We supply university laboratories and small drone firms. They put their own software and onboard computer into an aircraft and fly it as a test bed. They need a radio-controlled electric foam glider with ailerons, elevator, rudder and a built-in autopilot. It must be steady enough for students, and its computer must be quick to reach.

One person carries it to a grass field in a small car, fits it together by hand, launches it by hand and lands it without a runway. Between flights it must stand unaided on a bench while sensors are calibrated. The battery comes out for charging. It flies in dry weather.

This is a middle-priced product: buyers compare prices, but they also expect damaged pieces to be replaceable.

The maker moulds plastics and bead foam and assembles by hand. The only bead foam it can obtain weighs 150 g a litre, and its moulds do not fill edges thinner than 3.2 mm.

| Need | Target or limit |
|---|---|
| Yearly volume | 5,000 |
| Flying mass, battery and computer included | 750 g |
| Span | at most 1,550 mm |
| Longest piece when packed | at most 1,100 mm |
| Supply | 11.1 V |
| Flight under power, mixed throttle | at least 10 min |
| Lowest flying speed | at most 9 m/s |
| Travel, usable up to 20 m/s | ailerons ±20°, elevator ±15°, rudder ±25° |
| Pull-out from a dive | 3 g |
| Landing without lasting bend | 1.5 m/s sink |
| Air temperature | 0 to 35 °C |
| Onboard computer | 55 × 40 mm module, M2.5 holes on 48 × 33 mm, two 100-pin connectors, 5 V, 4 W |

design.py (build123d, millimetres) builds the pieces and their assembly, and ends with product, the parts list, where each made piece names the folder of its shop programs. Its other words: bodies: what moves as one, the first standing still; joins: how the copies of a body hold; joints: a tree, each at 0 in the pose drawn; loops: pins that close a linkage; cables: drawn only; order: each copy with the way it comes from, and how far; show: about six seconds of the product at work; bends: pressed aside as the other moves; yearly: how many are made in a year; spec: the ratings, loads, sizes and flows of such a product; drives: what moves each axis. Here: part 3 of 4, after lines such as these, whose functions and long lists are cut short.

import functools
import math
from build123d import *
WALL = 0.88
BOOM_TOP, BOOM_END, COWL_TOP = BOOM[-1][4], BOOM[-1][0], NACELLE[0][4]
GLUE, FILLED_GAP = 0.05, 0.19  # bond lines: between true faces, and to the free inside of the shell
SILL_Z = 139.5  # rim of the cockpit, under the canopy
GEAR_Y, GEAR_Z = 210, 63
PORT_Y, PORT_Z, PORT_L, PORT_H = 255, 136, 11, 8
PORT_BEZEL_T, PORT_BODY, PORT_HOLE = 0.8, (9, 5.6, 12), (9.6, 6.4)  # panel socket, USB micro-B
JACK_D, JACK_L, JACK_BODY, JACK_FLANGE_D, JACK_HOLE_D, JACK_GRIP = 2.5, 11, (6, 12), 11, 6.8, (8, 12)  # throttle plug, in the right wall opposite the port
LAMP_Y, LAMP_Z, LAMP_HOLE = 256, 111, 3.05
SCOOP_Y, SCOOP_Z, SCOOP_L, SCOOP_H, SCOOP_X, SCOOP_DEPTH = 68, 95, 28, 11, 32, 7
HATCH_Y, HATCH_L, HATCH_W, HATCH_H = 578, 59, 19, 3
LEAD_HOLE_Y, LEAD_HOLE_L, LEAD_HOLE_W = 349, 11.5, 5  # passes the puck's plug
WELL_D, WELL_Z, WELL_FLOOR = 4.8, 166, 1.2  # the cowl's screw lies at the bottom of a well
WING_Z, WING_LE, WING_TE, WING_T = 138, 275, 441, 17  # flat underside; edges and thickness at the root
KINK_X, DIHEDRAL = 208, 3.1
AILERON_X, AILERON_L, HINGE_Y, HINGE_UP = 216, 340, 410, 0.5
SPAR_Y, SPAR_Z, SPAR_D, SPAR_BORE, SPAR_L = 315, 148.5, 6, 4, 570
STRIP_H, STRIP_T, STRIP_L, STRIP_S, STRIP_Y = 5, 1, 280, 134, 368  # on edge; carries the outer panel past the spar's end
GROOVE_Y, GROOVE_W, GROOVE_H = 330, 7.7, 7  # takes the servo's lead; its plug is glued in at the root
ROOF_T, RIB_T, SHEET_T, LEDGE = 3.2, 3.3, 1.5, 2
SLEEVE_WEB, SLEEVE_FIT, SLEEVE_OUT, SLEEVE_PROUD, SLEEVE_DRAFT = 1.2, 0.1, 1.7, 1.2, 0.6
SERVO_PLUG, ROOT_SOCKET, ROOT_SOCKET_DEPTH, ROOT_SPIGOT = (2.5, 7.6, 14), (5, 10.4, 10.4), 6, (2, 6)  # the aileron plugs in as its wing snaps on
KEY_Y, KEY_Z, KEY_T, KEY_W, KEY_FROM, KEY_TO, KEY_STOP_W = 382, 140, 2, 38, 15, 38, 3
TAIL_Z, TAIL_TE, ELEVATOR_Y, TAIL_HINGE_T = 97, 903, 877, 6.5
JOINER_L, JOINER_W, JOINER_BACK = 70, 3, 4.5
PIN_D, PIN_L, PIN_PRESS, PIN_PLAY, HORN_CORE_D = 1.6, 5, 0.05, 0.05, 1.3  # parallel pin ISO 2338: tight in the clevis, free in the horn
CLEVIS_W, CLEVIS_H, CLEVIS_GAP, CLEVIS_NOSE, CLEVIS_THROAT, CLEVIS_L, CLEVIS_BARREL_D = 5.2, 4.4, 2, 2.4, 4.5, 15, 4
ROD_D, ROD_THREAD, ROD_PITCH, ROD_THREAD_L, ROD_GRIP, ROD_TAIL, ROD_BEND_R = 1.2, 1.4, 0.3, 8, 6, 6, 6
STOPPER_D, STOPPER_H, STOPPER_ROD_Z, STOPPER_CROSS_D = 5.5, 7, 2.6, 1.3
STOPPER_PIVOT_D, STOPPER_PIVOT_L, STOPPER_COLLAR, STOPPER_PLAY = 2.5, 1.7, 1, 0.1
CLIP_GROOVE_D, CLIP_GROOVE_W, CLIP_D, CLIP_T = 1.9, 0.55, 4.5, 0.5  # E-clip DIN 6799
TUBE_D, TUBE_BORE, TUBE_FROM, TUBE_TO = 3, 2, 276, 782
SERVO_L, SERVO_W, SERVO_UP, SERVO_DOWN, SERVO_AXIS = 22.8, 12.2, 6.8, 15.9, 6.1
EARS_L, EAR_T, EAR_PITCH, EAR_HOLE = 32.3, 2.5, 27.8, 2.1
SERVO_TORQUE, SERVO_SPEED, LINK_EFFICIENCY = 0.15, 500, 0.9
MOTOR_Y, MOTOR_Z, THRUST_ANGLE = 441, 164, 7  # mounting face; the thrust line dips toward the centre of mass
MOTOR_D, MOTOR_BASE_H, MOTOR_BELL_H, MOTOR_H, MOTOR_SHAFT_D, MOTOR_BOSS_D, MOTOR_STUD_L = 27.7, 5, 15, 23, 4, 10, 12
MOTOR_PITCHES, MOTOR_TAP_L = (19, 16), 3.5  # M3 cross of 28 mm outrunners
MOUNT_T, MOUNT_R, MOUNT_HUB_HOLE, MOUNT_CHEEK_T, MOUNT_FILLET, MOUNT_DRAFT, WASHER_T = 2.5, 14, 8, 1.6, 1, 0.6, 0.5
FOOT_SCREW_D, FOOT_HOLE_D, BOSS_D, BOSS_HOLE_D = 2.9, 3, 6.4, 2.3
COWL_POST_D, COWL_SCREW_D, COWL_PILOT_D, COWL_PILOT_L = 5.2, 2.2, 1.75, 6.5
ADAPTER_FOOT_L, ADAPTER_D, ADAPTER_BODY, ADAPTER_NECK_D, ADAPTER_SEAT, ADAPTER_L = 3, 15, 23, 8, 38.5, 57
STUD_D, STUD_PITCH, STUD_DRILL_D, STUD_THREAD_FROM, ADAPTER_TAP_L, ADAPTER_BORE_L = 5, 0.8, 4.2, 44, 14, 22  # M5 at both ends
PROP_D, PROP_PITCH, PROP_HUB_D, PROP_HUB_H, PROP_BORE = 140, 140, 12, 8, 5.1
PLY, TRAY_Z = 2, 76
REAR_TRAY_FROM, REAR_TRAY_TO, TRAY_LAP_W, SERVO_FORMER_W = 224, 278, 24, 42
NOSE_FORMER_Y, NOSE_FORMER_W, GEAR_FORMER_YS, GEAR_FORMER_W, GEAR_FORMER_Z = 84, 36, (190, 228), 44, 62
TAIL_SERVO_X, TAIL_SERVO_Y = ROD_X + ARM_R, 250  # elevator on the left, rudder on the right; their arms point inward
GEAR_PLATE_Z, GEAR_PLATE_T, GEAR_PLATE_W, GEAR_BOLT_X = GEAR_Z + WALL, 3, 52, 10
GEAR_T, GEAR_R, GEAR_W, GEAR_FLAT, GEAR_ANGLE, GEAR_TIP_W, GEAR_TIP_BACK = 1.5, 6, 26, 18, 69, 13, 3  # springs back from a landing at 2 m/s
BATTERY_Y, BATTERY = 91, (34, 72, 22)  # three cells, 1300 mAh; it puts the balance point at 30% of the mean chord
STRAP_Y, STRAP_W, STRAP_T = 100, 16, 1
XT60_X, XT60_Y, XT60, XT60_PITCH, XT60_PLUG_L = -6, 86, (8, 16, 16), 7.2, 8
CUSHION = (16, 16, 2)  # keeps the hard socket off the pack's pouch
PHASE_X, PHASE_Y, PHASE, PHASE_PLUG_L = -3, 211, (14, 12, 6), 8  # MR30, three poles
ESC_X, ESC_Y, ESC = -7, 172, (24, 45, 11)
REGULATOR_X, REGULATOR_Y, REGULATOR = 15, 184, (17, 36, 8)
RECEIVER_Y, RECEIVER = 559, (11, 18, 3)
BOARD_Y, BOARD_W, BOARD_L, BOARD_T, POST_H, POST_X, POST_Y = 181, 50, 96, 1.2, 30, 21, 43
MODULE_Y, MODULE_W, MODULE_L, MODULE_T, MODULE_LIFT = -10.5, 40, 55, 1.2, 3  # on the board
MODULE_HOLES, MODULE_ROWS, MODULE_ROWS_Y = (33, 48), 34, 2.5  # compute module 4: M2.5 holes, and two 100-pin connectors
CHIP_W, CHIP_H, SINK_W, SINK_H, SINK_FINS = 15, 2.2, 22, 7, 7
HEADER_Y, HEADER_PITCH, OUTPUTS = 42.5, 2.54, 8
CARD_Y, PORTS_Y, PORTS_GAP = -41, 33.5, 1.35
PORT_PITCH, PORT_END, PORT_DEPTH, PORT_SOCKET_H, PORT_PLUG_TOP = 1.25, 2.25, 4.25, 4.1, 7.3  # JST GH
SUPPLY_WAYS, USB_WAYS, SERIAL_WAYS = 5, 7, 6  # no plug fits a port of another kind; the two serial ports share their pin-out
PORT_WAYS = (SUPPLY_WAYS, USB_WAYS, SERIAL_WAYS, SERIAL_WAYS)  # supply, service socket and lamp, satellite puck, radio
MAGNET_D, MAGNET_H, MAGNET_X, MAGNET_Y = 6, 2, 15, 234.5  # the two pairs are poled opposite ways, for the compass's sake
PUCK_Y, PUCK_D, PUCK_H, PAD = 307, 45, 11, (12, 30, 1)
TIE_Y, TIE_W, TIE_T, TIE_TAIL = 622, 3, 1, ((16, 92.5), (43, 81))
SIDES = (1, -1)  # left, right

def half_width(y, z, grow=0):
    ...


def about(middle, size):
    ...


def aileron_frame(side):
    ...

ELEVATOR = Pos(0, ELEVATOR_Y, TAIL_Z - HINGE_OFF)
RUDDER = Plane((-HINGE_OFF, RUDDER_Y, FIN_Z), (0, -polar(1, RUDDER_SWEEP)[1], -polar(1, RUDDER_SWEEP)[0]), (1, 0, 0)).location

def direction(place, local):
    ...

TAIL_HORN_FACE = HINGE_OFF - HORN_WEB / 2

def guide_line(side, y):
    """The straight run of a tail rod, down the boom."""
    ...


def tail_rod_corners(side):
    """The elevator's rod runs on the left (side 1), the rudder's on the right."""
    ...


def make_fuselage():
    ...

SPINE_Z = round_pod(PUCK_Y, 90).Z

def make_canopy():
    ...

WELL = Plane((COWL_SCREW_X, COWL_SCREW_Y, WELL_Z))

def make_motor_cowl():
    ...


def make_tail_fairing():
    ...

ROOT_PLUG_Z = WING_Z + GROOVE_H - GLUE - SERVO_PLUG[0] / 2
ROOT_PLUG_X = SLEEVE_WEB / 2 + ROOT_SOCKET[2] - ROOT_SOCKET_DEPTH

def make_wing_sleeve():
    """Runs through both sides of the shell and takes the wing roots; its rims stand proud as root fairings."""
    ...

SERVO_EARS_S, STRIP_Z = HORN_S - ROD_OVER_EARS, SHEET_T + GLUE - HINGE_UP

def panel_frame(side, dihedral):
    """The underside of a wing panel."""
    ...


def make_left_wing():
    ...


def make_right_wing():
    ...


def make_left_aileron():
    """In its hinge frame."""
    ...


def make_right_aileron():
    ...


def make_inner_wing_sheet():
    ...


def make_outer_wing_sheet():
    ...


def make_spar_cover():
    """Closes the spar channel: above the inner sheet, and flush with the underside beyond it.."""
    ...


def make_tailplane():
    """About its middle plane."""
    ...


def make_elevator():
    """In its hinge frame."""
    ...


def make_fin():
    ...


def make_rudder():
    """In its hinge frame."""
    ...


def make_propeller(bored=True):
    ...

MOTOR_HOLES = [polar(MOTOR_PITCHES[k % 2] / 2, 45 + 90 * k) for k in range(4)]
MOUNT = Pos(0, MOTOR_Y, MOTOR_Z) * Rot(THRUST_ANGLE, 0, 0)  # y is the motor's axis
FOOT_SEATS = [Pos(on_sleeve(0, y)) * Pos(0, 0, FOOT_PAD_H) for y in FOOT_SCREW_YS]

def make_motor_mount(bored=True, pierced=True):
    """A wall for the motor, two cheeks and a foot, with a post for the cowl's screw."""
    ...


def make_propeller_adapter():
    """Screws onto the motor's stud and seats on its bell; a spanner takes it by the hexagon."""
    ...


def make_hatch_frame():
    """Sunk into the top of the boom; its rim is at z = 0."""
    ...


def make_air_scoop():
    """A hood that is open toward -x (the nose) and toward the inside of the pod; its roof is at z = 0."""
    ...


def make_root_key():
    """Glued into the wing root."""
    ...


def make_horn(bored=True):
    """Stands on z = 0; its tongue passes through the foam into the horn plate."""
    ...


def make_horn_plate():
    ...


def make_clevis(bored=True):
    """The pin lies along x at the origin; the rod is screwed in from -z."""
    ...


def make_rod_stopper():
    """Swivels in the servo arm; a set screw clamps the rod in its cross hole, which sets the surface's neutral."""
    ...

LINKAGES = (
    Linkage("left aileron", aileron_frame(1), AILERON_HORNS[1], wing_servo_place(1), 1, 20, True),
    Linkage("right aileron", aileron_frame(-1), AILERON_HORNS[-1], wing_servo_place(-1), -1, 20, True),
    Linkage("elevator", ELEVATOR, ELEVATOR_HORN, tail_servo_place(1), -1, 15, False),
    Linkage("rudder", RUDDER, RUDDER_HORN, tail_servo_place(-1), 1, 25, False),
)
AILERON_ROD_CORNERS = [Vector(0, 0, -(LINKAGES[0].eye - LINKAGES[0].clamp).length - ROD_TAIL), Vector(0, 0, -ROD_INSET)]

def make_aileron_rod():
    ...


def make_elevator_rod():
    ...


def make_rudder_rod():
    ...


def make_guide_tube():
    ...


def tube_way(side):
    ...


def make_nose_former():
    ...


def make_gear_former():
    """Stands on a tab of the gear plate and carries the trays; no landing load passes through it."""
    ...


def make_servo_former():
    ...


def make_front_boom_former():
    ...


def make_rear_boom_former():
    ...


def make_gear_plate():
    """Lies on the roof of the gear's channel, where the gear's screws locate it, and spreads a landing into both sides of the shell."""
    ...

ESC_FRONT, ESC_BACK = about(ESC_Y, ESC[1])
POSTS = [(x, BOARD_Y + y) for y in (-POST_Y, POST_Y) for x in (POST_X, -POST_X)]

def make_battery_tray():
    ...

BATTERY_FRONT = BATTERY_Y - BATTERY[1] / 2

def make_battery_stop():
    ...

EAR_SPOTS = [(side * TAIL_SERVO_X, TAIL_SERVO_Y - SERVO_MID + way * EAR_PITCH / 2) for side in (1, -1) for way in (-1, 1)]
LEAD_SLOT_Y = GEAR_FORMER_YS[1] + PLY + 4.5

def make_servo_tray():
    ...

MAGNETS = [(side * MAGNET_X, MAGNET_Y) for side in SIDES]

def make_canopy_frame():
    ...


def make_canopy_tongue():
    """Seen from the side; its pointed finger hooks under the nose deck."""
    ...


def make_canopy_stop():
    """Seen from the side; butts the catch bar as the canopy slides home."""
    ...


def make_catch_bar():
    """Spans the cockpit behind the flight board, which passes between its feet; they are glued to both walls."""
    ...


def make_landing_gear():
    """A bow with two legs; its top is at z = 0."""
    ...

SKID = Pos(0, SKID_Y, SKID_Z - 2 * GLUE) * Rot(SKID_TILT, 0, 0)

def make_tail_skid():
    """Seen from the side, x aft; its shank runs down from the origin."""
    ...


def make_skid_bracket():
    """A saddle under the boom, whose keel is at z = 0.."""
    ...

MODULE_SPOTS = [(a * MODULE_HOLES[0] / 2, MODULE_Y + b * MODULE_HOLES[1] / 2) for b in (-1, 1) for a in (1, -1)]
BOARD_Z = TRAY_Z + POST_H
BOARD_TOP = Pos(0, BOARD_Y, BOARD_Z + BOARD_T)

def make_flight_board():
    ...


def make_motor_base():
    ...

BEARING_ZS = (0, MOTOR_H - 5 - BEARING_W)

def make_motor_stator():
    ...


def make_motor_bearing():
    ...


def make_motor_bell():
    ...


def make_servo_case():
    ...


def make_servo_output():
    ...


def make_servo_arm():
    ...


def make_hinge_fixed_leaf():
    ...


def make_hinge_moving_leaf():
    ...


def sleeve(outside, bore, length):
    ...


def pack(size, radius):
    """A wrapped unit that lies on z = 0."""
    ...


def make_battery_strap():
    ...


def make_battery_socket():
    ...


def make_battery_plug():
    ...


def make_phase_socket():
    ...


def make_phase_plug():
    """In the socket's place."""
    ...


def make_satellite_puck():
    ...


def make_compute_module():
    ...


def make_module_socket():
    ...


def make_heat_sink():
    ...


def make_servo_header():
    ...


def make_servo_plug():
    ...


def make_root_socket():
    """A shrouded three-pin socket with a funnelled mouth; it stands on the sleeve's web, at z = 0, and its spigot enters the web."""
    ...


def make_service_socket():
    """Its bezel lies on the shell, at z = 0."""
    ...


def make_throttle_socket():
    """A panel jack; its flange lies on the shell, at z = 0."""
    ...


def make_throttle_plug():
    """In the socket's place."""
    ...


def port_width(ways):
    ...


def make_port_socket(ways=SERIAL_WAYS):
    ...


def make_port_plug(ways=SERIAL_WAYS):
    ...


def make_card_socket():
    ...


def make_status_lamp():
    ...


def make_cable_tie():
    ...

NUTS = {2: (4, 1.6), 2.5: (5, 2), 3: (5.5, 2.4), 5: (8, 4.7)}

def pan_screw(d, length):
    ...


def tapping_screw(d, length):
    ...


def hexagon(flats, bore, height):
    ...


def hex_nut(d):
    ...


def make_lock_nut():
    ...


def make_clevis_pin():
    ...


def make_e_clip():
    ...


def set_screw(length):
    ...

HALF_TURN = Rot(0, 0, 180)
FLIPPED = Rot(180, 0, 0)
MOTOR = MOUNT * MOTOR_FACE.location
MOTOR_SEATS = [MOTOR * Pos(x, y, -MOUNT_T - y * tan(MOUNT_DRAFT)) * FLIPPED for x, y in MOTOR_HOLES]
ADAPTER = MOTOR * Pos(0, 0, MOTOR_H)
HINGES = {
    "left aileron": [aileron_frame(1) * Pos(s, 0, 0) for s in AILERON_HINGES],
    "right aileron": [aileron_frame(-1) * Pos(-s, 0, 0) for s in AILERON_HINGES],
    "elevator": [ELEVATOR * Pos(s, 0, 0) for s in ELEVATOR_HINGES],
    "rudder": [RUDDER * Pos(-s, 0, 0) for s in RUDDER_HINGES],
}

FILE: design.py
HINGE_PLACES = [place for places in HINGES.values() for place in places]
GEAR_BOLTS = [Pos(side * GEAR_BOLT_X, GEAR_Y, GEAR_Z) for side in SIDES]
OUTPUT_PLUGS = [BOARD_TOP * Pos((k - (OUTPUTS - 1) / 2) * HEADER_PITCH, HEADER_Y, 2.5) for k in (7, 6, 5, 4, 0)]
PORT_ROOMS = [port_width(ways) + PORTS_GAP for ways in PORT_WAYS]
PORTS = [BOARD_TOP * Pos((sum(PORT_ROOMS) - room) / 2 - sum(PORT_ROOMS[:k]), PORTS_Y, 0) for k, room in enumerate(PORT_ROOMS)]
HATCH = Pos(0, HATCH_Y, BOOM_TOP + 0.3)
LAMP = Plane((half_width(LAMP_Y, LAMP_Z, -WALL - FILLED_GAP) - 1.25, LAMP_Y, LAMP_Z), (0, 0, 1), (1, 0, 0)).location
PORT_SLOPE = (half_width(PORT_Y - 1, PORT_Z) - half_width(PORT_Y + 1, PORT_Z)) / 2, (half_width(PORT_Y, PORT_Z - 1) - half_width(PORT_Y, PORT_Z + 1)) / 2
SERVICE = Plane((half_width(PORT_Y, PORT_Z) + GLUE, PORT_Y, PORT_Z), (-PORT_SLOPE[0], 1, 0), (1, *PORT_SLOPE)).location
THROTTLE = Plane((-half_width(PORT_Y, PORT_Z) - GLUE, PORT_Y, PORT_Z), (PORT_SLOPE[0], 1, 0), (-1, *PORT_SLOPE)).location
ROOT_SOCKETS = [Plane((side * SLEEVE_WEB / 2, GROOVE_Y, ROOT_PLUG_Z), (0, 0, -1), (side, 0, 0)).location for side in SIDES]
PUCK = Pos(0, PUCK_Y, SPINE_Z + PAD[2])
ISOLATOR = Plane((XT60_X, XT60_Y, TRAY_Z + BATTERY[2] + CUSHION[2] + XT60[0] / 2), (0, 0, 1), (0, -1, 0)).location
PHASES = Pos(PHASE_X, PHASE_Y, TRAY_Z)


def across(y):
    """A former's place: its front face is at y."""
    return Plane((0, y + PLY, 0), (1, 0, 0), (0, -1, 0)).location


def both_wings(dihedral):
    """The places of a wing sheet: as drawn on the left, turned over on the right."""
    return panel_frame(1, dihedral), panel_frame(-1, dihedral) * Pos(0, 0, SHEET_T) * Rot(0, 180, 0)


def lengthwise(x):
    """The place of a sheet that is drawn from the side, about x."""
    return Plane.YZ.offset(x - PLY / 2).location


if __name__ == "__main__":
    assembly = Compound(children=[
        Pos() * make_fuselage(),  # Fuselage-1
        Pos() * make_canopy(),  # Canopy-1
        Pos(0, 0, SILL_Z) * make_canopy_frame(),  # Canopy frame-1
        lengthwise(0) * make_canopy_tongue(),  # Canopy tongue-1
        lengthwise(0) * make_canopy_stop(),  # Canopy stop-1
        Pos(0, 0, SILL_Z - PLY) * make_catch_bar(),  # Catch bar-1
        *[Pos(x, y, z) * sleeve(MAGNET_D, 0, MAGNET_H) for z in (SILL_Z - MAGNET_H, SILL_Z) for x, y in MAGNETS],  # Magnet
        Pos() * make_motor_cowl(),  # Motor cowl-1
        WELL.location * Pos(0, 0, WELL_FLOOR) * tapping_screw(COWL_SCREW_D, 6.5),  # Cowl screw-1
        Pos() * make_tail_fairing(),  # Tail fairing-1
        HATCH * make_hatch_frame(),  # Hatch frame-1
        *[Plane((side * SCOOP_X, SCOOP_Y, SCOOP_Z), (0, 1, 0), (side, 0, 0)).location * make_air_scoop() for side in SIDES],  # Air scoop
        Pos(0, TIE_Y, 0) * make_cable_tie(),  # Cable tie-1
        across(NOSE_FORMER_Y) * make_nose_former(),  # Nose former-1
        *[across(y) * make_gear_former() for y in GEAR_FORMER_YS],  # Gear former
        across(REAR_TRAY_TO) * make_servo_former(),  # Servo former-1
        Pos() * make_front_boom_former(),  # Front boom former-1
        Pos() * make_rear_boom_former(),  # Rear boom former-1
        Pos(0, 0, TRAY_Z - PLY) * make_battery_tray(),  # Battery tray-1
        Pos(0, 0, TRAY_Z - PLY) * make_servo_tray(),  # Servo tray-1
        Pos(0, 0, GEAR_PLATE_Z) * make_gear_plate(),  # Gear plate-1
        Pos(0, GEAR_Y, GEAR_Z) * make_landing_gear(),  # Landing gear-1

        *[place * Pos(0, 0, -GEAR_T) * FLIPPED * pan_screw(3, 10) for place in GEAR_BOLTS],  # Gear screw
        *[place * Pos(0, 0, GEAR_PLATE_Z - GEAR_Z + GEAR_PLATE_T) * hex_nut(3) for place in GEAR_BOLTS],  # Gear nut
        SKID * make_skid_bracket(),  # Skid bracket-1
        SKID * Plane.YZ.location * make_tail_skid(),  # Tail skid-1
        Pos() * make_wing_sleeve(),  # Wing sleeve-1
        *[place * make_root_socket() for place in ROOT_SOCKETS],  # Root socket
        *[place * Pos(0, 0, ROOT_SOCKET[2] - ROOT_SOCKET_DEPTH) * make_servo_plug() for place in ROOT_SOCKETS],  # Root plug
        Pos(-SPAR_L / 2, SPAR_Y, SPAR_Z) * Rot(0, 90, 0) * sleeve(SPAR_D, SPAR_BORE, SPAR_L),  # Spar-1
        Pos() * make_left_wing(),  # Left wing-1
        Pos() * make_right_wing(),  # Right wing-1
        *[Pos(0, SPAR_Y, 0) * turn * Pos(0, -SPAR_Y, 0) * make_spar_cover() for turn in (Rot(), HALF_TURN)],  # Spar cover
        *[Pos(0, KEY_Y, KEY_Z) * turn * make_root_key() for turn in (Rot(), HALF_TURN)],  # Root key
        *[aileron_frame(side) * Pos(side * STRIP_S, STRIP_Y - HINGE_Y, STRIP_Z) * pack((STRIP_L, STRIP_T, STRIP_H), 0) for side in SIDES],  # Wing strip
        *[place * make_inner_wing_sheet() for place in both_wings(0)],  # Inner wing sheet
        *[place * make_outer_wing_sheet() for place in both_wings(DIHEDRAL)],  # Outer wing sheet
        aileron_frame(1) * make_left_aileron(),  # Left aileron-1
        aileron_frame(-1) * make_right_aileron(),  # Right aileron-1
        Pos(0, 0, TAIL_Z) * make_tailplane(),  # Tailplane-1
        ELEVATOR * make_elevator(),  # Elevator-1
        ELEVATOR * Pos(0, JOINER_BACK, TAIL_HORN_FACE - STRIP_T) * pack((JOINER_L, JOINER_W, STRIP_T), 0),  # Elevator joiner-1
        Pos() * make_fin(),  # Fin-1
        RUDDER * make_rudder(),  # Rudder-1
        *[place * make_hinge_fixed_leaf() for place in HINGE_PLACES],  # Fixed leaf
        *[place * make_hinge_moving_leaf() for place in HINGE_PLACES],  # Moving leaf
        *[link.servo * make_servo_case() for link in LINKAGES],  # Servo case
        *[link.arm * make_servo_output() for link in LINKAGES],  # Servo output
        *[link.arm * make_servo_arm() for link in LINKAGES],  # Servo arm
        *[Pos(x, y, TRAY_Z + EAR_T) * pan_screw(2, 8) for x, y in EAR_SPOTS],  # Servo screw
        *[Pos(x, y, TRAY_Z - PLY) * FLIPPED * hex_nut(2) for x, y in EAR_SPOTS],  # Servo nut
        *[link.stopper * make_rod_stopper() for link in LINKAGES],  # Rod stopper
        *[link.stopper * Pos(0, 0, STOPPER_ROD_Z + ROD_D / 2 + 4) * set_screw(4) for link in LINKAGES],  # Stopper screw
        *[link.stopper * Pos(0, 0, -STOPPER_PIVOT_L - CLIP_T) * make_e_clip() for link in LINKAGES],  # Stopper clip
        *[link.clevis * make_aileron_rod() for link in LINKAGES[:2]],  # Aileron rod
        Pos() * make_elevator_rod(),  # Elevator rod-1
        Pos() * make_rudder_rod(),  # Rudder rod-1
        *[Plane(guide_line(side, TUBE_FROM), z_dir=tube_way(side)).location * make_guide_tube() for side in SIDES],  # Guide tube
        *[link.clevis * make_clevis() for link in LINKAGES],  # Clevis
        *[Plane(link.eye - link.pin_way * PIN_L / 2, z_dir=link.pin_way).location * make_clevis_pin() for link in LINKAGES],  # Clevis pin
        *[link.horn * make_horn() for link in LINKAGES],  # Horn
        *[link.plate * make_horn_plate() for link in LINKAGES],  # Horn plate
        MOUNT * make_motor_mount(),  # Motor mount-1
        *[seat * tapping_screw(FOOT_SCREW_D, 9.5) for seat in FOOT_SEATS],  # Mount screw
        *[seat * sleeve(7, 3.2, WASHER_T) for seat in MOTOR_SEATS],  # Motor washer
        *[seat * Pos(0, 0, WASHER_T) * pan_screw(3, 6) for seat in MOTOR_SEATS],  # Motor screw
        MOTOR * make_motor_base(),  # Motor base-1
        MOTOR * make_motor_stator(),  # Motor stator-1
        *[MOTOR * Pos(0, 0, z) * make_motor_bearing() for z in BEARING_ZS],  # Motor bearing
        MOTOR * make_motor_bell(),  # Motor bell-1
        ADAPTER * make_propeller_adapter(),  # Propeller adapter-1
        ADAPTER * Pos(0, 0, ADAPTER_SEAT + PROP_HUB_H / 2) * make_propeller(),  # Propeller-1
        ADAPTER * Pos(0, 0, ADAPTER_SEAT + PROP_HUB_H) * sleeve(10, 5.3, 1),  # Propeller washer-1
        ADAPTER * Pos(0, 0, ADAPTER_SEAT + PROP_HUB_H + 1) * make_lock_nut(),  # Propeller nut-1
        Pos() * make_battery_stop(),  # Battery stop-1
        Pos(0, BATTERY_Y, TRAY_Z) * pack(BATTERY, 3),  # Battery-1
        Pos(0, STRAP_Y, TRAY_Z + (BATTERY[2] - PLY) / 2) * make_battery_strap(),  # Battery strap-1
        Pos(XT60_X, XT60_Y - XT60[2] / 2, TRAY_Z + BATTERY[2]) * pack(CUSHION, 0),  # Foam cushion-1
        ISOLATOR * make_battery_socket(),  # Battery socket-1
        ISOLATOR * Pos(0, 0, XT60[2]) * make_battery_plug(),  # Battery plug-1
        PHASES * make_phase_socket(),  # Phase socket-1
        PHASES * make_phase_plug(),  # Phase plug-1
        Pos(ESC_X, ESC_Y, TRAY_Z) * pack(ESC, 3),  # Speed controller-1
        Pos(REGULATOR_X, REGULATOR_Y, TRAY_Z) * pack(REGULATOR, 2),  # Regulator-1
        *[Pos(x, y, TRAY_Z) * hexagon(5.5, 3, POST_H) for x, y in POSTS],  # Board post
        *[Pos(x, y, TRAY_Z - PLY) * FLIPPED * pan_screw(3, 8) for x, y in POSTS],  # Post screw
        *[Pos(x, y, BOARD_Z + BOARD_T) * pan_screw(3, 8) for x, y in POSTS],  # Board screw
        Pos(0, BOARD_Y, BOARD_Z) * make_flight_board(),  # Flight board-1
        *[BOARD_TOP * Pos(side * MODULE_ROWS / 2, MODULE_Y + MODULE_ROWS_Y, 0) * make_module_socket() for side in SIDES],  # Module socket
        BOARD_TOP * Pos(0, MODULE_Y, 0) * make_compute_module(),  # Compute module-1
        BOARD_TOP * Pos(0, MODULE_Y, MODULE_LIFT + MODULE_T + CHIP_H) * make_heat_sink(),  # Heat sink-1
        *[BOARD_TOP * Pos(x, y, 0) * sleeve(5, 2.7, MODULE_LIFT) for x, y in MODULE_SPOTS],  # Module spacer
        *[BOARD_TOP * Pos(x, y, MODULE_LIFT + MODULE_T) * pan_screw(2.5, 8) for x, y in MODULE_SPOTS],  # Module screw
        *[BOARD_TOP * Pos(x, y, -BOARD_T) * FLIPPED * hex_nut(2.5) for x, y in MODULE_SPOTS],  # Module nut
        BOARD_TOP * Pos(0, HEADER_Y, 0) * make_servo_header(),  # Servo header-1
        *[place * make_servo_plug() for place in OUTPUT_PLUGS],  # Servo plug
        PORTS[0] * make_port_socket(SUPPLY_WAYS),  # Supply port socket-1
        PORTS[0] * make_port_plug(SUPPLY_WAYS),  # Supply port plug-1
        PORTS[1] * make_port_socket(USB_WAYS),  # Service port socket-1
        PORTS[1] * make_port_plug(USB_WAYS),  # Service port plug-1
        *[place * make_port_socket() for place in PORTS[2:]],  # Port socket
        *[place * make_port_plug() for place in PORTS[2:]],  # Port plug
        BOARD_TOP * Pos(0, CARD_Y, 0) * make_card_socket(),  # Card socket-1
        BOARD_TOP * Pos(0, CARD_Y - 2.8, 0.3) * pack((11, 15, 0.8), 0),  # Memory card-1
        HATCH * Pos(0, RECEIVER_Y - HATCH_Y, -HATCH_H - RECEIVER[2]) * pack(RECEIVER, 1),  # Radio receiver-1
        Pos(0, PUCK_Y, SPINE_Z) * pack(PAD, 0),  # Puck pad-1
        PUCK * make_satellite_puck(),  # Satellite puck-1
        LAMP * make_status_lamp(),  # Status lamp-1
        SERVICE * make_service_socket(),  # Service socket-1
        THROTTLE * make_throttle_socket(),  # Throttle socket-1
        THROTTLE * make_throttle_plug(),  # Throttle plug-1
    ])


# ================================================================ product
def made(folder, material, finish, **more):
    return {"folder": folder, "material": material, "finish": finish, **more}


def unit(name, material, finish, grams, **more):
    return {"bought": name, "material": material, "finish": finish, "grams": grams, **more}


def thread(male, d, pitch, start, end):
    return {"male": male, "d": d, "pitch": pitch, "from": list(start), "to": list(end)}


def rod_thread(corners):
    return [thread(True, ROD_THREAD, ROD_PITCH, corners[-1], corners[-1] + (corners[-2] - corners[-1]).normalized() * ROD_THREAD_L)]


def copies(name, numbers):
    return [f"{name}-{n}" for n in (range(1, numbers + 1) if isinstance(numbers, int) else numbers)]


def put(names, way, travel):
    return {"put": names if isinstance(names, list) else [names], "from": list(way), "travel": travel}


def bring(name, *moves):
    return {"put": [name], "path": [list(move) for move in moves]}


def aside(name, first, *steps):
    return {"group": name, "steps": [{"put": first if isinstance(first, list) else [first]}, *steps]}


def lead(d, colour, *marks):
    """A lead in the airframe, from marks (x, y, z, heading)."""
    return {"d": d, "finish": f"{colour} rubber", "through": [["airframe", list(mark[:3]), list(mark[3])] for mark in marks]}


LEFT, RIGHT, AFT, AHEAD, ABOVE, BELOW = (1, 0, 0), (-1, 0, 0), (0, 1, 0), (0, -1, 0), (0, 0, 1), (0, 0, -1)
CREAM, FOAM, NYLON, BIRCH = "#efecd8 plastic", "#efeee4 plastic", "white plastic", "birch"
MOTOR_UNIT = "brushless outrunner motor 2208, 1950 KV, 200 W, 4 mm shaft with M5 stud"
SERVO_UNIT = "model servo 9 g, 23 x 12, plastic gears, 0.15 N m at 5 V"  # the arm's outer hole is drilled out for the stopper
HINGE_UNIT = "pinned nylon model hinge 10 x 22"
PLYWOOD = ("Canopy frame", "Canopy tongue", "Canopy stop", "Catch bar", "Nose former", "Gear former", "Servo former", "Battery tray", "Servo tray", "Gear plate")
FOAMED = ("Left wing", "Right wing", "Inner wing sheet", "Outer wing sheet", "Left aileron", "Right aileron", "Spar cover", "Tailplane", "Elevator", "Fin", "Rudder", "Front boom former", "Rear boom former", "Battery stop")

PIECES = {
    "Fuselage": made("fuselage", "ABS", CREAM),
    "Canopy": made("canopy", "PETG", "black plastic"),
    "Motor cowl": made("motor_cowl", "ABS", "#efe8d4 plastic"),
    "Wing sleeve": made("wing_sleeve", "ABS", CREAM),
    "Hatch frame": made("hatch_frame", "ABS", CREAM),
    "Air scoop": made("air_scoop", "ABS", CREAM),
    "Skid bracket": made("skid_bracket", "ABS", CREAM),
    "Tail fairing": made("tail_fairing", "ABS", CREAM),
    "Motor mount": made("motor_mount", "PA6-GF30", "black plastic"),
    **{name: made(name.lower().replace(" ", "_"), "foam", FOAM) for name in FOAMED},
    **{name: made(name.lower().replace(" ", "_"), "plywood", BIRCH) for name in PLYWOOD},
    "Root key": made("root_key", "ABS", NYLON),
    "Horn": made("horn", "PA6", NYLON),
    "Horn plate": made("horn_plate", "PA6", NYLON),
    # A rod is not tightened in its clevis: the nylon grips the thread, and neither can turn once pin and stopper hold them
    "Clevis": made("clevis", "PA6", NYLON, threads=[thread(False, ROD_THREAD, ROD_PITCH, (0, 0, -CLEVIS_L), (0, 0, ROD_GRIP + 1 - CLEVIS_L))]),
    "Rod stopper": made("rod_stopper", "brass C360", "brass"),
    "Aileron rod": made("aileron_rod", "stainless steel 304", "steel", threads=rod_thread(AILERON_ROD_CORNERS)),
    "Elevator rod": made("elevator_rod", "stainless steel 304", "steel", flexible=True, threads=rod_thread(tail_rod_corners(1))),
    "Rudder rod": made("rudder_rod", "stainless steel 304", "steel", flexible=True, threads=rod_thread(tail_rod_corners(-1))),
    "Guide tube": made("guide_tube", "PVC", NYLON, flexible=True),
    "Landing gear": made("landing_gear", "aluminium 7075-T6", "dark grey anodised"),
    "Tail skid": made("tail_skid", "stainless steel 304", "steel"),
    "Propeller": made("propeller", "PA6-GF30", "black plastic"),
    "Propeller adapter": made("propeller_adapter", "aluminium 6061-T6", "aluminium", threads=[thread(True, STUD_D, STUD_PITCH, (0, 0, ADAPTER_L), (0, 0, STUD_THREAD_FROM)), thread(False, STUD_D, STUD_PITCH, (0, 0, 0), (0, 0, ADAPTER_TAP_L))]),
    "Flight board": made("flight_board", "FR4", "green plastic"),
    "Spar": unit("carbon fibre tube 6 x 4, 570 long", "carbon fibre", "black plastic", 13.8),
    "Wing strip": unit("carbon fibre strip 5 x 1, 280 long", "carbon fibre", "black plastic", 2.1),
    "Elevator joiner": unit("carbon fibre strip 3 x 1, 70 long", "carbon fibre", "black plastic", 0.3),
    "Fixed leaf": unit(HINGE_UNIT, "PA6", NYLON, 0.12),
    "Moving leaf": unit(HINGE_UNIT, "PA6", NYLON, 0.08),
    "Servo case": unit(SERVO_UNIT, "ABS", "blue plastic", 8.3),
    "Servo output": unit(SERVO_UNIT, "pom", NYLON, 0.3),
    "Servo arm": unit(SERVO_UNIT, "pom", NYLON, 0.4),
    "Motor base": unit(MOTOR_UNIT, "aluminium", "gold anodised", 5, threads=[thread(False, 3, 0.5, (x, y, 0), (x, y, MOTOR_TAP_L)) for x, y in MOTOR_HOLES]),
    "Motor stator": unit(MOTOR_UNIT, "copper on silicon steel", "copper", 16),
    "Motor bearing": unit(MOTOR_UNIT, "steel", "steel", 0.6),
    "Motor bell": unit(MOTOR_UNIT, "aluminium and steel", "gold anodised", 16, threads=[thread(True, STUD_D, STUD_PITCH, (0, 0, MOTOR_H + MOTOR_STUD_L), (0, 0, MOTOR_H))]),
    "Battery": unit("lithium polymer pack 3S 11.1 V 1300 mAh 25C, with balance lead", "lithium polymer", "blue plastic", 112),
    "Battery strap": unit("hook-and-loop strap 16 x 180", "fabric", "black fabric", 2, flexible=True),
    "Foam cushion": unit("self-adhesive foam pad 16 x 16 x 2", "foam", "grey rubber", 0.1),
    "Battery socket": unit("XT60 connector, male, 60 A", "PA6", "yellow plastic", 3.5),
    "Battery plug": unit("XT60 connector, female, 60 A", "PA6", "yellow plastic", 3.5),
    "Phase socket": unit("MR30 connector, female, 3 poles, 30 A peak", "PA6", "yellow plastic", 1.5),
    "Phase plug": unit("MR30 connector, male, 3 poles, 30 A peak", "PA6", "yellow plastic", 1.5),
    "Speed controller": unit("brushless speed controller 30 A, 3S, with switching 5 V 4 A servo supply, low-voltage, stall and heat cut-off", "electronics", "red plastic", 22),
    "Regulator": unit("switching regulator module 7 to 25 V in, 5 V 5 A out, with a 3 A input fuse and a 1:10 output of the pack's voltage", "electronics", "black plastic", 9),
    "Compute module": unit("compute module 4 with eMMC, 55 x 40, 5 V 4 W", "FR4", "green plastic", 12),
    "Module socket": unit("Hirose DF40 receptacle, 100 ways, 0.4 mm pitch, 3 mm stack", "LCP", "black plastic", 0.25),
    "Heat sink": unit("self-adhesive heat sink 22 x 22 x 7", "aluminium", "black anodised", 4),
    "Module spacer": unit("round spacer M2.5 x 3, bore 2.7, outside 5, nylon", "PA6", NYLON, 0.05),
    "Board post": unit("hexagon standoff M3 x 30, female-female, 5.5 across flats, nylon", "PA6", "black plastic", 0.7, threads=[thread(False, 3, 0.5, (0, 0, 0), (0, 0, 8)), thread(False, 3, 0.5, (0, 0, POST_H), (0, 0, POST_H - 8))]),
    **{name: unit("nylon pan head screw M3 x 8", "PA66", NYLON, 0.12, threads=[thread(True, 3, 0.5, (0, 0, 0), (0, 0, -8))]) for name in ("Post screw", "Board screw")},
    "Module screw": unit("nylon pan head screw M2.5 x 8", "PA66", NYLON, 0.08, threads=[thread(True, 2.5, 0.45, (0, 0, 0), (0, 0, -8))]),
    "Module nut": unit("nylon hexagon nut M2.5", "PA66", NYLON, 0.04, threads=[thread(False, 2.5, 0.45, (0, 0, 0), (0, 0, NUTS[2.5][1]))]),
    "Servo header": unit("pin header 3x8, 2.54 mm pitch, straight", "PBT and brass", "black plastic", 1.5),
    "Servo plug": unit("servo plug, 3 ways, 2.54 mm pitch", "PBT", "black plastic", 0.4),
    "Root plug": unit("servo plug, 3 ways, 2.54 mm pitch, on the servo's own lead", "PBT", "black plastic", 0.4),
    "Root socket": unit("shrouded servo socket, 3 ways, 2.54 mm pitch, on a lead of 150 mm", "PBT", "black plastic", 0.6),
    "Service socket": unit("USB micro-B panel socket, on a lead", "PVC", "black plastic", 1.2),
    "Throttle socket": unit("2.5 mm mono jack panel socket, on a lead", "ABS", "black plastic", 1.5),
    "Throttle plug": unit("2.5 mm mono jack plug, its two poles joined inside", "ABS", "red plastic", 1.5),
    "Supply port socket": unit("JST GH socket, 5 ways, 1 A a way", "PA9T", NYLON, 0.2),
    "Supply port plug": unit("JST GH plug, 5 ways, 1 A a way", "PBT", NYLON, 0.2),
    "Service port socket": unit("JST GH socket, 7 ways, 1 A a way", "PA9T", NYLON, 0.2),
    "Service port plug": unit("JST GH plug, 7 ways, 1 A a way", "PBT", NYLON, 0.2),
    "Port socket": unit("JST GH socket, 6 ways, 1 A a way", "PA9T", NYLON, 0.2),
    "Port plug": unit("JST GH plug, 6 ways, 1 A a way", "PBT", NYLON, 0.2),
    "Card socket": unit("microSD socket, push-pull", "steel", "steel", 0.4),
    "Memory card": unit("microSD card", "epoxy", "black plastic", 0.25),
    "Radio receiver": unit("radio receiver 2.4 GHz, serial output, 5 V", "electronics", "black plastic", 1.5),
    "Satellite puck": unit("satellite receiver puck 45 mm with compass, serial and I2C outputs, 5 V", "ABS", "#303030 plastic", 22),
    "Puck pad": unit("double-sided foam tape 12 x 30", "foam", "grey rubber", 0.2),
    "Cable tie": unit("cable tie 3 x 150, nylon", "PA66", "#e0454f plastic", 0.5, flexible=True),
    "Status lamp": {"bought": "LED 3", "finish": NYLON},  # red, 4 mA, in a milky lens
    "Magnet": {"bought": "MAGNET 6x2"},
    "Clevis pin": {"bought": "ISO2338 1.6x5"},
    # The propeller adapter and every screw that runs in metal are set with thread-locker
    "Gear screw": {"bought": "ISO7045 M3x10"},
    "Gear nut": {"bought": "ISO4032 M3"},
    "Motor screw": {"bought": "ISO7045 M3x6"},
    "Motor washer": {"bought": "ISO7089 M3"},
    "Mount screw": {"bought": "TAPPING 2.9x9.5"},
    "Cowl screw": {"bought": "TAPPING 2.2x6.5"},
    "Servo screw": {"bought": "ISO7045 M2x8"},
    "Servo nut": {"bought": "ISO4032 M2"},
    "Stopper clip": {"bought": "DIN6799 1.9"},
    "Stopper screw": {"bought": "ISO4026 M3x4"},
    "Propeller washer": {"bought": "ISO7089 M5"},
    "Propeller nut": {"bought": "ISO7040 M5"},
}

SHAFT = direction(MOTOR, ABOVE)
BODIES = {"airframe": ["Fuselage-1"], "propeller": ["Motor bell-1", "Propeller adapter-1", "Propeller-1", "Propeller washer-1", "Propeller nut-1"]}
JOINTS = [{"name": "propeller", "type": "hinge", "on": "airframe", "moves": "propeller", "at": [0, MOTOR_Y, MOTOR_Z], "axis": list(-SHAFT)}]
DRIVES = [{"joint": "propeller", "by": ["Motor stator-1", "Motor bell-1"], "rated": 0.07, "peak": 0.1, "speed": 21600 * 6}]  # unloaded; some 17000 rpm with the propeller
LOOPS, SURFACES = [], []
PORT_SOCKETS, PORT_PLUGS = ([f"Supply port {half}-1", f"Service port {half}-1", *copies(f"Port {half}", 2)] for half in ("socket", "plug"))
# Nuts that lie out of reach are glued in place, so that their screws come out from one side.
# Controller, regulator, phase socket, receiver, puck and heat sink sit on double-sided tape
GLUED = {
    "Fuselage-1": [
        "Nose former-1", "Servo former-1", "Front boom former-1", "Rear boom former-1", "Catch bar-1", "Wing sleeve-1",
        "Hatch frame-1", *copies("Air scoop", 2), "Skid bracket-1", "Tailplane-1", "Tail fairing-1", "Puck pad-1", "Status lamp-1", "Service socket-1", "Throttle socket-1", "Gear plate-1", "Battery stop-1", "Fin-1",
    ],
    "Canopy frame-1": ["Canopy-1", "Canopy tongue-1", "Canopy stop-1", "Magnet-3", "Magnet-4"],
    "Catch bar-1": ["Magnet-1", "Magnet-2"],
    "Gear plate-1": ["Gear former-1", "Gear former-2", *copies("Gear nut", 2)],
    "Battery tray-1": ["Nose former-1", "Gear former-1", "Gear former-2", "Speed controller-1", "Phase socket-1", "Regulator-1"],
    "Servo tray-1": ["Gear former-2", "Servo former-1", *copies("Servo nut", 4)],
    **{former: copies("Guide tube", 2) for former in ("Servo former-1", "Front boom former-1", "Rear boom former-1")},
    "Wing sleeve-1": copies("Root socket", 2),
    **{wing: [f"{name}-{n}" for name in ("Spar cover", "Root key", "Root plug", "Wing strip", "Inner wing sheet", "Outer wing sheet", "Servo case")] for n, wing in enumerate(("Left wing-1", "Right wing-1"), 1)},
    **{f"Outer wing sheet-{n}": [f"Wing strip-{n}"] for n in (1, 2)},
    "Fin-1": ["Tailplane-1", "Tail fairing-1"],
    "Elevator-1": ["Elevator joiner-1"],
    "Skid bracket-1": ["Tail skid-1"],
    "Hatch frame-1": ["Radio receiver-1"],
    "Puck pad-1": ["Satellite puck-1"],
    "Compute module-1": ["Heat sink-1"],
    "Battery socket-1": ["Foam cushion-1"],
}
JOINS = [
    *([name, base, "glue"] for base, names in GLUED.items() for name in names),
    ["Magnet-3", "Magnet-1", "magnet"], ["Magnet-4", "Magnet-2", "magnet"],
    *([key, "Wing sleeve-1", "snap"] for key in copies("Root key", 2)),
    ["Cable tie-1", "Fuselage-1", "tie"],
    ["Battery strap-1", "Battery tray-1", "tie"], ["Battery strap-1", "Battery-1", "tie"],  # the strap closes by hook and loop
    ["Foam cushion-1", "Battery-1", "rests"],  # the socket hangs on its leads, so that both hands can part it from the plug
    *([name, "Flight board-1", "solder"] for name in ("Servo header-1", "Card socket-1", *PORT_SOCKETS, *copies("Module socket", 2))),
    # Plugs and the card are held by their contact springs and pull out by hand
    ["Battery plug-1", "Battery socket-1", "press"], ["Phase plug-1", "Phase socket-1", "press"], ["Memory card-1", "Card socket-1", "press"], ["Throttle plug-1", "Throttle socket-1", "press"],
    *([plug, "Servo header-1", "press"] for plug in copies("Servo plug", 5)),
    *(["Compute module-1", socket, "press"] for socket in copies("Module socket", 2)),
    *([f"Root plug-{n}", f"Root socket-{n}", "press"] for n in (1, 2)),
    *([plug, socket, "press"] for plug, socket in zip(PORT_PLUGS, PORT_SOCKETS)),
]

for n, (link, holder, rod) in enumerate(zip(LINKAGES, ("Left wing-1", "Right wing-1", "Tailplane-1", "Fin-1"), ("Aileron rod-1", "Aileron rod-2", "Elevator rod-1", "Rudder rod-1")), 1):
    name, surface = link.name, f"{link.name.capitalize()}-1"
    leaves = [k for k, place in enumerate(HINGE_PLACES, 1) if any(place is own for own in HINGES[name])]
    arm, stopper, pushed = f"{name} servo", f"{name} stopper", f"{name} rod"
    BODIES[name] = [surface, f"Horn-{n}", f"Horn plate-{n}", *copies("Moving leaf", leaves)] + ["Elevator joiner-1"] * (name == "elevator")
    BODIES[arm] = [f"Servo output-{n}", f"Servo arm-{n}"]
    BODIES[stopper] = [f"Rod stopper-{n}", f"Stopper screw-{n}", f"Stopper clip-{n}"]
    JOINTS += [
        {"name": name, "type": "hinge", "on": "airframe", "moves": name, "at": list(link.hinge.position), "axis": list(link.axis), "range": [-link.travel, link.travel]},
        {"name": arm, "type": "hinge", "on": "airframe", "moves": arm, "at": list(link.servo.position), "axis": list(link.shaft)},
        {"name": stopper, "type": "hinge", "on": arm, "moves": stopper, "at": list(link.clamp), "axis": list(link.shaft)},
    ]
    if n <= 2:
        BODIES[stopper] += [rod, f"Clevis-{n}", f"Clevis pin-{n}"]
        LOOPS.append({"between": [stopper, name], "at": list(link.eye), "axis": list(link.axis)})
    else:  # the long wires bend a little, as their horns swing across the servo's plane
        BODIES[pushed] = [rod, f"Clevis-{n}", f"Clevis pin-{n}"]
        JOINTS.append({"name": pushed, "type": "hinge", "on": stopper, "moves": pushed, "at": list(link.clamp), "axis": list(LEFT), "flexes": rod})
        LOOPS.append({"between": [pushed, name], "at": list(link.eye), "axis": list(link.axis), "type": "ball"})
    stall = SERVO_TORQUE * link.gearing * LINK_EFFICIENCY
    DRIVES.append({"joint": name, "by": [f"Servo case-{n}", f"Servo output-{n}"], "rated": round(stall / 3, 3), "peak": round(stall, 3), "speed": int(SERVO_SPEED / link.gearing)})
    JOINS += [[leaf, holder, "glue"] for leaf in copies("Fixed leaf", leaves)]
    JOINS += [[part, surface, "glue"] for part in (*copies("Moving leaf", leaves), f"Horn-{n}", f"Horn plate-{n}")]
    JOINS += [[f"Horn plate-{n}", f"Horn-{n}", "glue"], [f"Clevis pin-{n}", f"Clevis-{n}", "press"], [f"Stopper clip-{n}", f"Rod stopper-{n}", "snap"]]
    SURFACES.append((n, link, surface, holder, rod, leaves))


def hang_surface(n, link, surface, holder, rod, leaves):
    """Steps that give a control surface its horn, bring the horn into the clevis, and fit hinges and pin."""
    under = direction(link.hinge, BELOW)
    joiner = [put("Elevator joiner-1", under, 10)] if link.name == "elevator" else []
    return [
        aside(link.name, surface, *joiner, put(f"Horn-{n}", under, 15), put(f"Horn plate-{n}", -under, 15)),
        put(f"@{link.name}", direction(link.hinge, AFT), 40),
        *(put([f"Fixed leaf-{k}", f"Moving leaf-{k}"], under, 15) for k in leaves),
        put(f"Clevis pin-{n}", link.pin_way, 12),
    ]


def fit_servo(n, link, *rod):
    return aside(
        f"servo {n}", [f"Servo case-{n}", f"Servo output-{n}", f"Servo arm-{n}"],
        put(f"Rod stopper-{n}", link.shaft, 15), put(f"Stopper clip-{n}", -link.aft, 8), *rod,
    )


def build_wing(n, link, surface, holder, rod, leaves):
    under = direction(link.hinge, BELOW)
    return aside(
        f"wing {n}", holder,
        put([f"Spar cover-{n}", f"Root key-{n}"], BELOW, 20), put(f"Wing strip-{n}", under, 15),
        fit_servo(n, link, put(rod, link.aft, 15), put(f"Clevis-{n}", link.aft, 10), put(f"Stopper screw-{n}", link.shaft, 8)), put(f"@servo {n}", under, 25),
        # The servo's lead and plug are laid into the open groove before the sheets close it
        put(f"Root plug-{n}", BELOW, 15), put(f"Inner wing sheet-{n}", BELOW, 10), put(f"Outer wing sheet-{n}", under, 10),
        *hang_surface(n, link, surface, holder, rod, leaves),
    )


ORDER = [
    {"put": ["Fuselage-1"]},
    bring("Rear boom former-1", (0, -370, 0), (0, 0, 5), (0, -250, 0), (0, 0, 130)),
    bring("Front boom former-1", (0, -135, 0), (0, 0, 5), (0, -245, 0), (0, 0, 130)),
    bring("Battery stop-1", (0, 85, 0), (0, 0, 110)),
    aside("gear box", "Gear plate-1", put("Gear former-1", AHEAD, 10), put("Gear former-2", AFT, 10), put(copies("Gear nut", 2), ABOVE, 15)),
    put("@gear box", ABOVE, 130), put("Landing gear-1", BELOW, 30), put(copies("Gear screw", 2), BELOW, 30),
    fit_servo(3, LINKAGES[2]), fit_servo(4, LINKAGES[3]),
    aside(
        "servo tray", "Servo tray-1",
        put(copies("Servo nut", 4), BELOW, 10), put("@servo 3", ABOVE, 25), put("@servo 4", ABOVE, 25), put(copies("Servo screw", 4), ABOVE, 30),
        put("Servo former-1", AFT, 10),
    ),
    bring("@servo tray", (0, 0, 25), (0, -75, 0), (0, 0, 110)),
    *(put(f"Guide tube-{n}", tube_way(side), 600) for n, side in enumerate(SIDES, 1)),
    aside(
        "battery tray", "Battery tray-1",
        put(["Speed controller-1", "Phase socket-1", "Regulator-1", *copies("Board post", 4)], ABOVE, 20), put(copies("Post screw", 4), BELOW, 12), put("Nose former-1", BELOW, 10),
    ),
    bring("@battery tray", (0, 0, 20), (0, 7, 0), (0, 0, 100)),
    aside("sleeve", "Wing sleeve-1", put("Root socket-1", LEFT, 40), put("Root socket-2", RIGHT, 40)), put("@sleeve", LEFT, 80),
    put("Air scoop-1", LEFT, 15), put("Air scoop-2", RIGHT, 15),
    put("Throttle socket-1", direction(THROTTLE, ABOVE), 20),
    put("Service socket-1", direction(SERVICE, ABOVE), 20), bring("Status lamp-1", (-12, 0, 0), (0, -60, 0), (0, 0, 80)),
    aside("catch", "Catch bar-1", put(["Magnet-1", "Magnet-2"], ABOVE, 8)),
    bring("@catch", (0, 0, -8), (0, -28, 0), (0, 0, 60)),
    aside("skid", "Skid bracket-1", put("Tail skid-1", direction(SKID, BELOW), 15)), put("@skid", direction(SKID, BELOW), 15),
    aside("hatch", "Hatch frame-1", put("Radio receiver-1", BELOW, 10)), put("@hatch", ABOVE, 20),
    {"put": ["Cable tie-1"], "in_place": "tied"},
    put("Tail fairing-1", ABOVE, 20),
    # The long rods are fed through the boom's slots, their tubes and stoppers while the fin's slot still lets tweezers guide them.
    # The tailplane goes over the rudder rod's end and down along it; the rods are clamped last, with the surfaces at neutral
    {"put": ["Elevator rod-1"], "in_place": "threaded"}, {"put": ["Rudder rod-1"], "in_place": "threaded"},
    bring("Tailplane-1", (-3.5, 38, 20.5), (0, 0, 30)), put("Fin-1", ABOVE, 40),
    put("Clevis-3", direction(LINKAGES[2].clevis, ABOVE), 10), put("Clevis-4", direction(LINKAGES[3].clevis, ABOVE), 10),
    *hang_surface(*SURFACES[2]), *hang_surface(*SURFACES[3]),
    put(copies("Stopper screw", (3, 4)), ABOVE, 90),
    aside(
        "motor", ["Motor base-1", "Motor stator-1", *copies("Motor bearing", 2), "Motor bell-1"],
        put("Motor mount-1", -SHAFT, 10), put(copies("Motor washer", 4), -SHAFT, 5), put(copies("Motor screw", 4), -SHAFT, 10), put("Propeller adapter-1", SHAFT, 20),
    ),
    bring("@motor", (0, 0, 14), (0, 14, 0), (0, 0, 50)), put(copies("Mount screw", 2), ABOVE, 50), bring("Phase plug-1", (0, 7, 0), (0, 0, 30), (0, -20, 0), (0, 0, 80)),
    put("Motor cowl-1", ABOVE, 50), put("Cowl screw-1", ABOVE, 25),
    aside(
        "flight board", "Flight board-1",
        put(["Servo header-1", "Card socket-1", *PORT_SOCKETS, *copies("Module socket", 2), *copies("Module spacer", 4)], ABOVE, 15),
        put("Compute module-1", ABOVE, 15), put(copies("Module screw", 4), ABOVE, 20), put(copies("Module nut", 4), BELOW, 10),
        put("Heat sink-1", ABOVE, 10),
    ),
    put("@flight board", ABOVE, 80), put(copies("Board screw", 4), ABOVE, 80), bring("Memory card-1", (0, -15, 0), (0, 0, 70)),
    put("Puck pad-1", ABOVE, 10), put("Satellite puck-1", ABOVE, 20),
    put("Spar-1", LEFT, 350),
    build_wing(*SURFACES[0]), put("@wing 1", LEFT, 310),
    build_wing(*SURFACES[1]), put("@wing 2", RIGHT, 310),
    *(put(plug, ABOVE, 60) for plug in copies("Servo plug", 5)), put(PORT_PLUGS, ABOVE, 70),
    put("Propeller-1", SHAFT, 25), put("Propeller washer-1", SHAFT, 20), put("Propeller nut-1", SHAFT, 20),
    # As before each flight
    bring("Battery-1", (0, 0, 34), (0, 12, 5), (0, 12, 0), (0, 0, 60)),
    {"put": ["Battery strap-1"], "in_place": "tied"},
    aside("isolator", "Battery socket-1", put("Foam cushion-1", BELOW, 10), put("Battery plug-1", AHEAD, 12)), bring("@isolator", (0, 0, 8), (0, 40, 5), (0, 0, 60)),
    aside("canopy", "Canopy frame-1", put(["Magnet-3", "Magnet-4", "Canopy tongue-1", "Canopy stop-1"], BELOW, 10), put("Canopy-1", ABOVE, 50)),
    bring("@canopy", (0, 7, 3.1), (0, 0, 50)),
    put("Throttle plug-1", direction(THROTTLE, ABOVE), 25),
]


def to_plug(place, height, x=0, rise=6):
    """The last marks of a lead that comes from aft and turns down into a plug."""
    top = (place * Pos(x, 0, height)).position
    return (top.X, top.Y + rise, top.Z + rise, AHEAD), (*top, BELOW)


def ribbon(colours, *marks):
    """A flat lead of three cores that lie one above the other."""
    def core(way):
        for *point, heading in marks:
            side = Vector(heading).cross(Vector(LEFT)) if heading[1] or abs(heading[2]) > abs(heading[0]) else Vector(ABOVE)
            yield *(Vector(point) + side.normalized() * way * CORE_D), heading

    return [lead(CORE_D, colour, *core(way)) for way, colour in zip((1, 0, -1), colours)]

def from_servo(link):
    return *(link.servo * Pos(SERVO_AXIS, 0, 4 - SERVO_DOWN)).position, AHEAD


def aileron_leads(link, side, plug):
    """From the servo to the wing's root plug, and from the socket on the sleeve's web to the header."""
    inward, z, drop = (-side, 0, 0), WING_Z + GROOVE_H / 2 + 1, side * (ROOT_PLUG_X - 1)
    groove = [(side * 250.5, GROOVE_Y - 3, z + 3, (-side, 0.2, -0.3)), *((side * x, GROOVE_Y, z, inward) for x in (232, 120, 40)), (side * (ROOT_PLUG_X + SERVO_PLUG[2]), GROOVE_Y, ROOT_PLUG_Z, inward)]
    pod = [(drop, GROOVE_Y, ROOT_PLUG_Z - ROOT_SOCKET[0] / 2, BELOW), (drop, GROOVE_Y - 10, 130, AHEAD), (plug.position.X, 255, 130, AHEAD)]
    return ribbon(SERVO_CORES, from_servo(link), *groove) + ribbon(SERVO_CORES, *pod, *to_plug(plug, SERVO_PLUG[2]))


def tail_lead(link, side, plug):
    slot = (side * (TAIL_SERVO_X + 1), LEAD_SLOT_Y, TRAY_Z - PLY, ABOVE)
    return ribbon(SERVO_CORES, from_servo(link), slot, (side * 12, 239, 100, (-side, 0, 2)), (plug.position.X, 236, 123, ABOVE), *to_plug(plug, SERVO_PLUG[2]))


def pin_x(n, ways):
    """Where a port's pin lies, from the port's middle."""
    return ((ways + 1) / 2 - n) * PORT_PITCH


def pole_x(k):
    return XT60_X + (k - 0.5) * XT60_PITCH


def paired(k, *marks):
    """One lead of a pair that is sleeved together, so that their fields cancel."""
    return [(x + (k - 0.5) * POWER_D, y, z, heading) for x, y, z, heading in marks]


PHASE_FRONT, PHASE_BACK = PHASE_Y - PHASE[1] / 2, PHASE_Y + PHASE[1] / 2 + PHASE_PLUG_L
REGULATOR_FRONT, REGULATOR_BACK = about(REGULATOR_Y, REGULATOR[1])
RECEIVER_BACK = RECEIVER_Y + RECEIVER[1] / 2
ISOLATOR_Z, POWER_Z = ISOLATOR.position.Z, TRAY_Z + 4
POLES, PHASE_CORES, SERVO_CORES = ((0, "red"), (1, "black")), ("red", "yellow", "black"), ("orange", "red", "brown")
POWER_D, PHASE_D, CORE_D = 2.8, 2.3, 1.1
CABLES = [
    # Both halves of the isolator have slack enough to be lifted 40 above the sill
    *(lead(
        POWER_D, colour, *paired(k, (XT60_X, BATTERY_FRONT, 94.5, AHEAD), (XT60_X, 30, 94.5, AHEAD), (XT60_X, 20, 104, ABOVE), (XT60_X, 30, 113, AFT)),
        (pole_x(k), XT60_Y - XT60[2] - XT60_PLUG_L, ISOLATOR_Z, AFT),
    ) for k, colour in POLES),
    *(lead(
        POWER_D, colour, (pole_x(k), XT60_Y, ISOLATOR_Z, AFT),
        *paired(k, (-9, 101, 118, (0, 1, 5)), (-11, 116, 134, AFT), (-12, 130, 118, BELOW), (-12, 130, 92, BELOW), (-12, 141, POWER_Z, AFT), (-12, ESC_FRONT, POWER_Z, AFT)),
    ) for k, colour in POLES),
    *(lead(PHASE_D, colour, (0, ESC_FRONT, 79 + 3 * k, AHEAD), (7.5, ESC_FRONT - 8, 79 + 3 * k, LEFT), (REGULATOR_X, ESC_FRONT, 79 + 3 * k, AFT), (REGULATOR_X, REGULATOR_FRONT, 79 + 3 * k, AFT)) for k, colour in POLES),
    *(lead(
        1, colour, (REGULATOR_X + 3 - 1.2 * k, REGULATOR_BACK, POWER_Z, AFT), (24, 210 + 1.1 * k, 88, (1, 0.3, 1.5)), (28.5, 212 + 1.1 * k, 104, ABOVE),
        (28.5, 212 + 1.1 * k, 115, ABOVE), ((28.5 + x) / 2, (212 + 1.1 * k + PORTS[0].position.Y) / 2, 115 + (28.5 - x) / 2, RIGHT), (x, PORTS[0].position.Y, PORTS[0].position.Z + PORT_PLUG_TOP, BELOW),
    ) for k, (colour, x) in enumerate(zip(("red", "red", "white", "black", "black"), (PORTS[0].position.X + pin_x(n + 1, SUPPLY_WAYS) for n in range(SUPPLY_WAYS))))),
    *(lead(PHASE_D, colour, (ESC_X + 4 * k - 2, ESC_BACK, 80, AFT), (PHASE_X + 4 * k - 4, PHASE_FRONT, TRAY_Z + PHASE[2] / 2, AFT)) for k, colour in enumerate(PHASE_CORES)),
    *(lead(
        PHASE_D, colour, (PHASE_X + 4 * k - 4, PHASE_BACK, TRAY_Z + PHASE[2] / 2, AFT), (3 * k - 3, 250, 81, AFT), (3 * k - 3, REAR_TRAY_TO, 83, AFT), (3 * k - 8, 320, 82, AFT),
        (3 * k - 14, 372, 81, AFT), (3 * k - 14, 420, 104, (1, 5, 5)), (3 * k - 3, 445.5, 134, (0, 0.1, 1)), (3 * k - 3, 445, 150.5, (0, -0.12, 1)),
    ) for k, colour in enumerate(PHASE_CORES)),
    *ribbon(SERVO_CORES, (-15, ESC_BACK, 82, AFT), (-13, 224, 87, AFT), (-10, 234, 100, ABOVE), (-8.9, 235.5, 123, ABOVE), *to_plug(OUTPUT_PLUGS[4], SERVO_PLUG[2]))[1:],
    # The speed controller's signal core runs by way of the throttle plug
    lead(
        CORE_D, SERVO_CORES[0], (-15, ESC_BACK, 82 - CORE_D, AFT), (-13, 224, 87 - CORE_D, AFT), (-10, 234 + CORE_D, 100, ABOVE), (-11, 237, 114, ABOVE),
        (*(THROTTLE * Pos(0, 1.5, -JACK_BODY[1])).position, RIGHT),
    ),
    lead(CORE_D, SERVO_CORES[0], (*(THROTTLE * Pos(0, -1.5, -JACK_BODY[1])).position, LEFT), *to_plug(Pos(0, -CORE_D, 0) * OUTPUT_PLUGS[4], SERVO_PLUG[2], 0, 6 + CORE_D)),
    *(core for link, side, plug in zip(LINKAGES, SIDES, OUTPUT_PLUGS) for core in aileron_leads(link, side, plug)),
    *(core for link, side, plug in zip(LINKAGES[2:], SIDES, OUTPUT_PLUGS[2:]) for core in tail_lead(link, side, plug)),
    *(lead(
        1, colour, (*(LAMP * Pos(1.25 - 2.5 * k, 0, -4)).position, RIGHT), (18, 248, 114.5 - 2.5 * k, (0, -3, 1)), (15, 227, 122.5 - 1.2 * k, AHEAD),
        (8.5, 218 + k, 122.5 - 1.2 * k, RIGHT), to_plug(PORTS[1], PORT_PLUG_TOP, pin_x(6 + k, USB_WAYS))[1],
    ) for k, colour in POLES),
    lead(  # four cores and a screen
        2.4, "grey", (*(SERVICE * Pos(0, 0, -PORT_BODY[2])).position, RIGHT), (9, 246, 133.8, AHEAD), (8, 226, 134.5, AHEAD),
        *to_plug(PORTS[1], PORT_PLUG_TOP + 12, pin_x(3, USB_WAYS), 8), to_plug(PORTS[1], PORT_PLUG_TOP, pin_x(3, USB_WAYS))[1],
    ),
    lead(  # six cores
        2.4, "black", (*(PUCK * Pos(0, PUCK_D / 2 + 11, 4)).position, AFT), (0, LEAD_HOLE_Y, SPINE_Z - 0.4, (0, 1, -0.9)), (-6, 360, 163, (-1, 0.25, -0.7)),
        (-15.5, 349, 158, AHEAD), (-12, 295, 161, AHEAD), (-9, 266, 146, (0, -1, -1)), (-7, 246, 134, AHEAD), *to_plug(PORTS[2], PORT_PLUG_TOP + 6, 0, 12), to_plug(PORTS[2], PORT_PLUG_TOP)[1],
    ),
    *ribbon(
        ("red", "white", "black"), (2, RECEIVER_BACK, 87.5, AFT), (2, 580, 86.5, AFT), (2, 599, 86.3, AFT), (1, 607, 79, BELOW), (0, 599, 72, AHEAD), (-2, 480, 72, AHEAD),
        (-16, 400, 77, (-1, -8, 1)), (-21, 340, 95, AHEAD), (-22, 265, 106, (0, -4, 1)), *to_plug(PORTS[3], PORT_PLUG_TOP, 0, 9),
    ),
    lead(  # the radio's aerial
        0.6, "grey", (-1, RECEIVER_BACK, 88, AFT), (-1, 571, 91.5, ABOVE), (-1, 571.5, 129, ABOVE), (0, 575.5, 135, AFT), (0, 579.5, 129, (0, 1, -9)),
        (-0.6, 583.5, 90, BELOW), (-1.5, 578, 85, AHEAD), (-2.5, RECEIVER_BACK, 87, AHEAD),
    ),
]
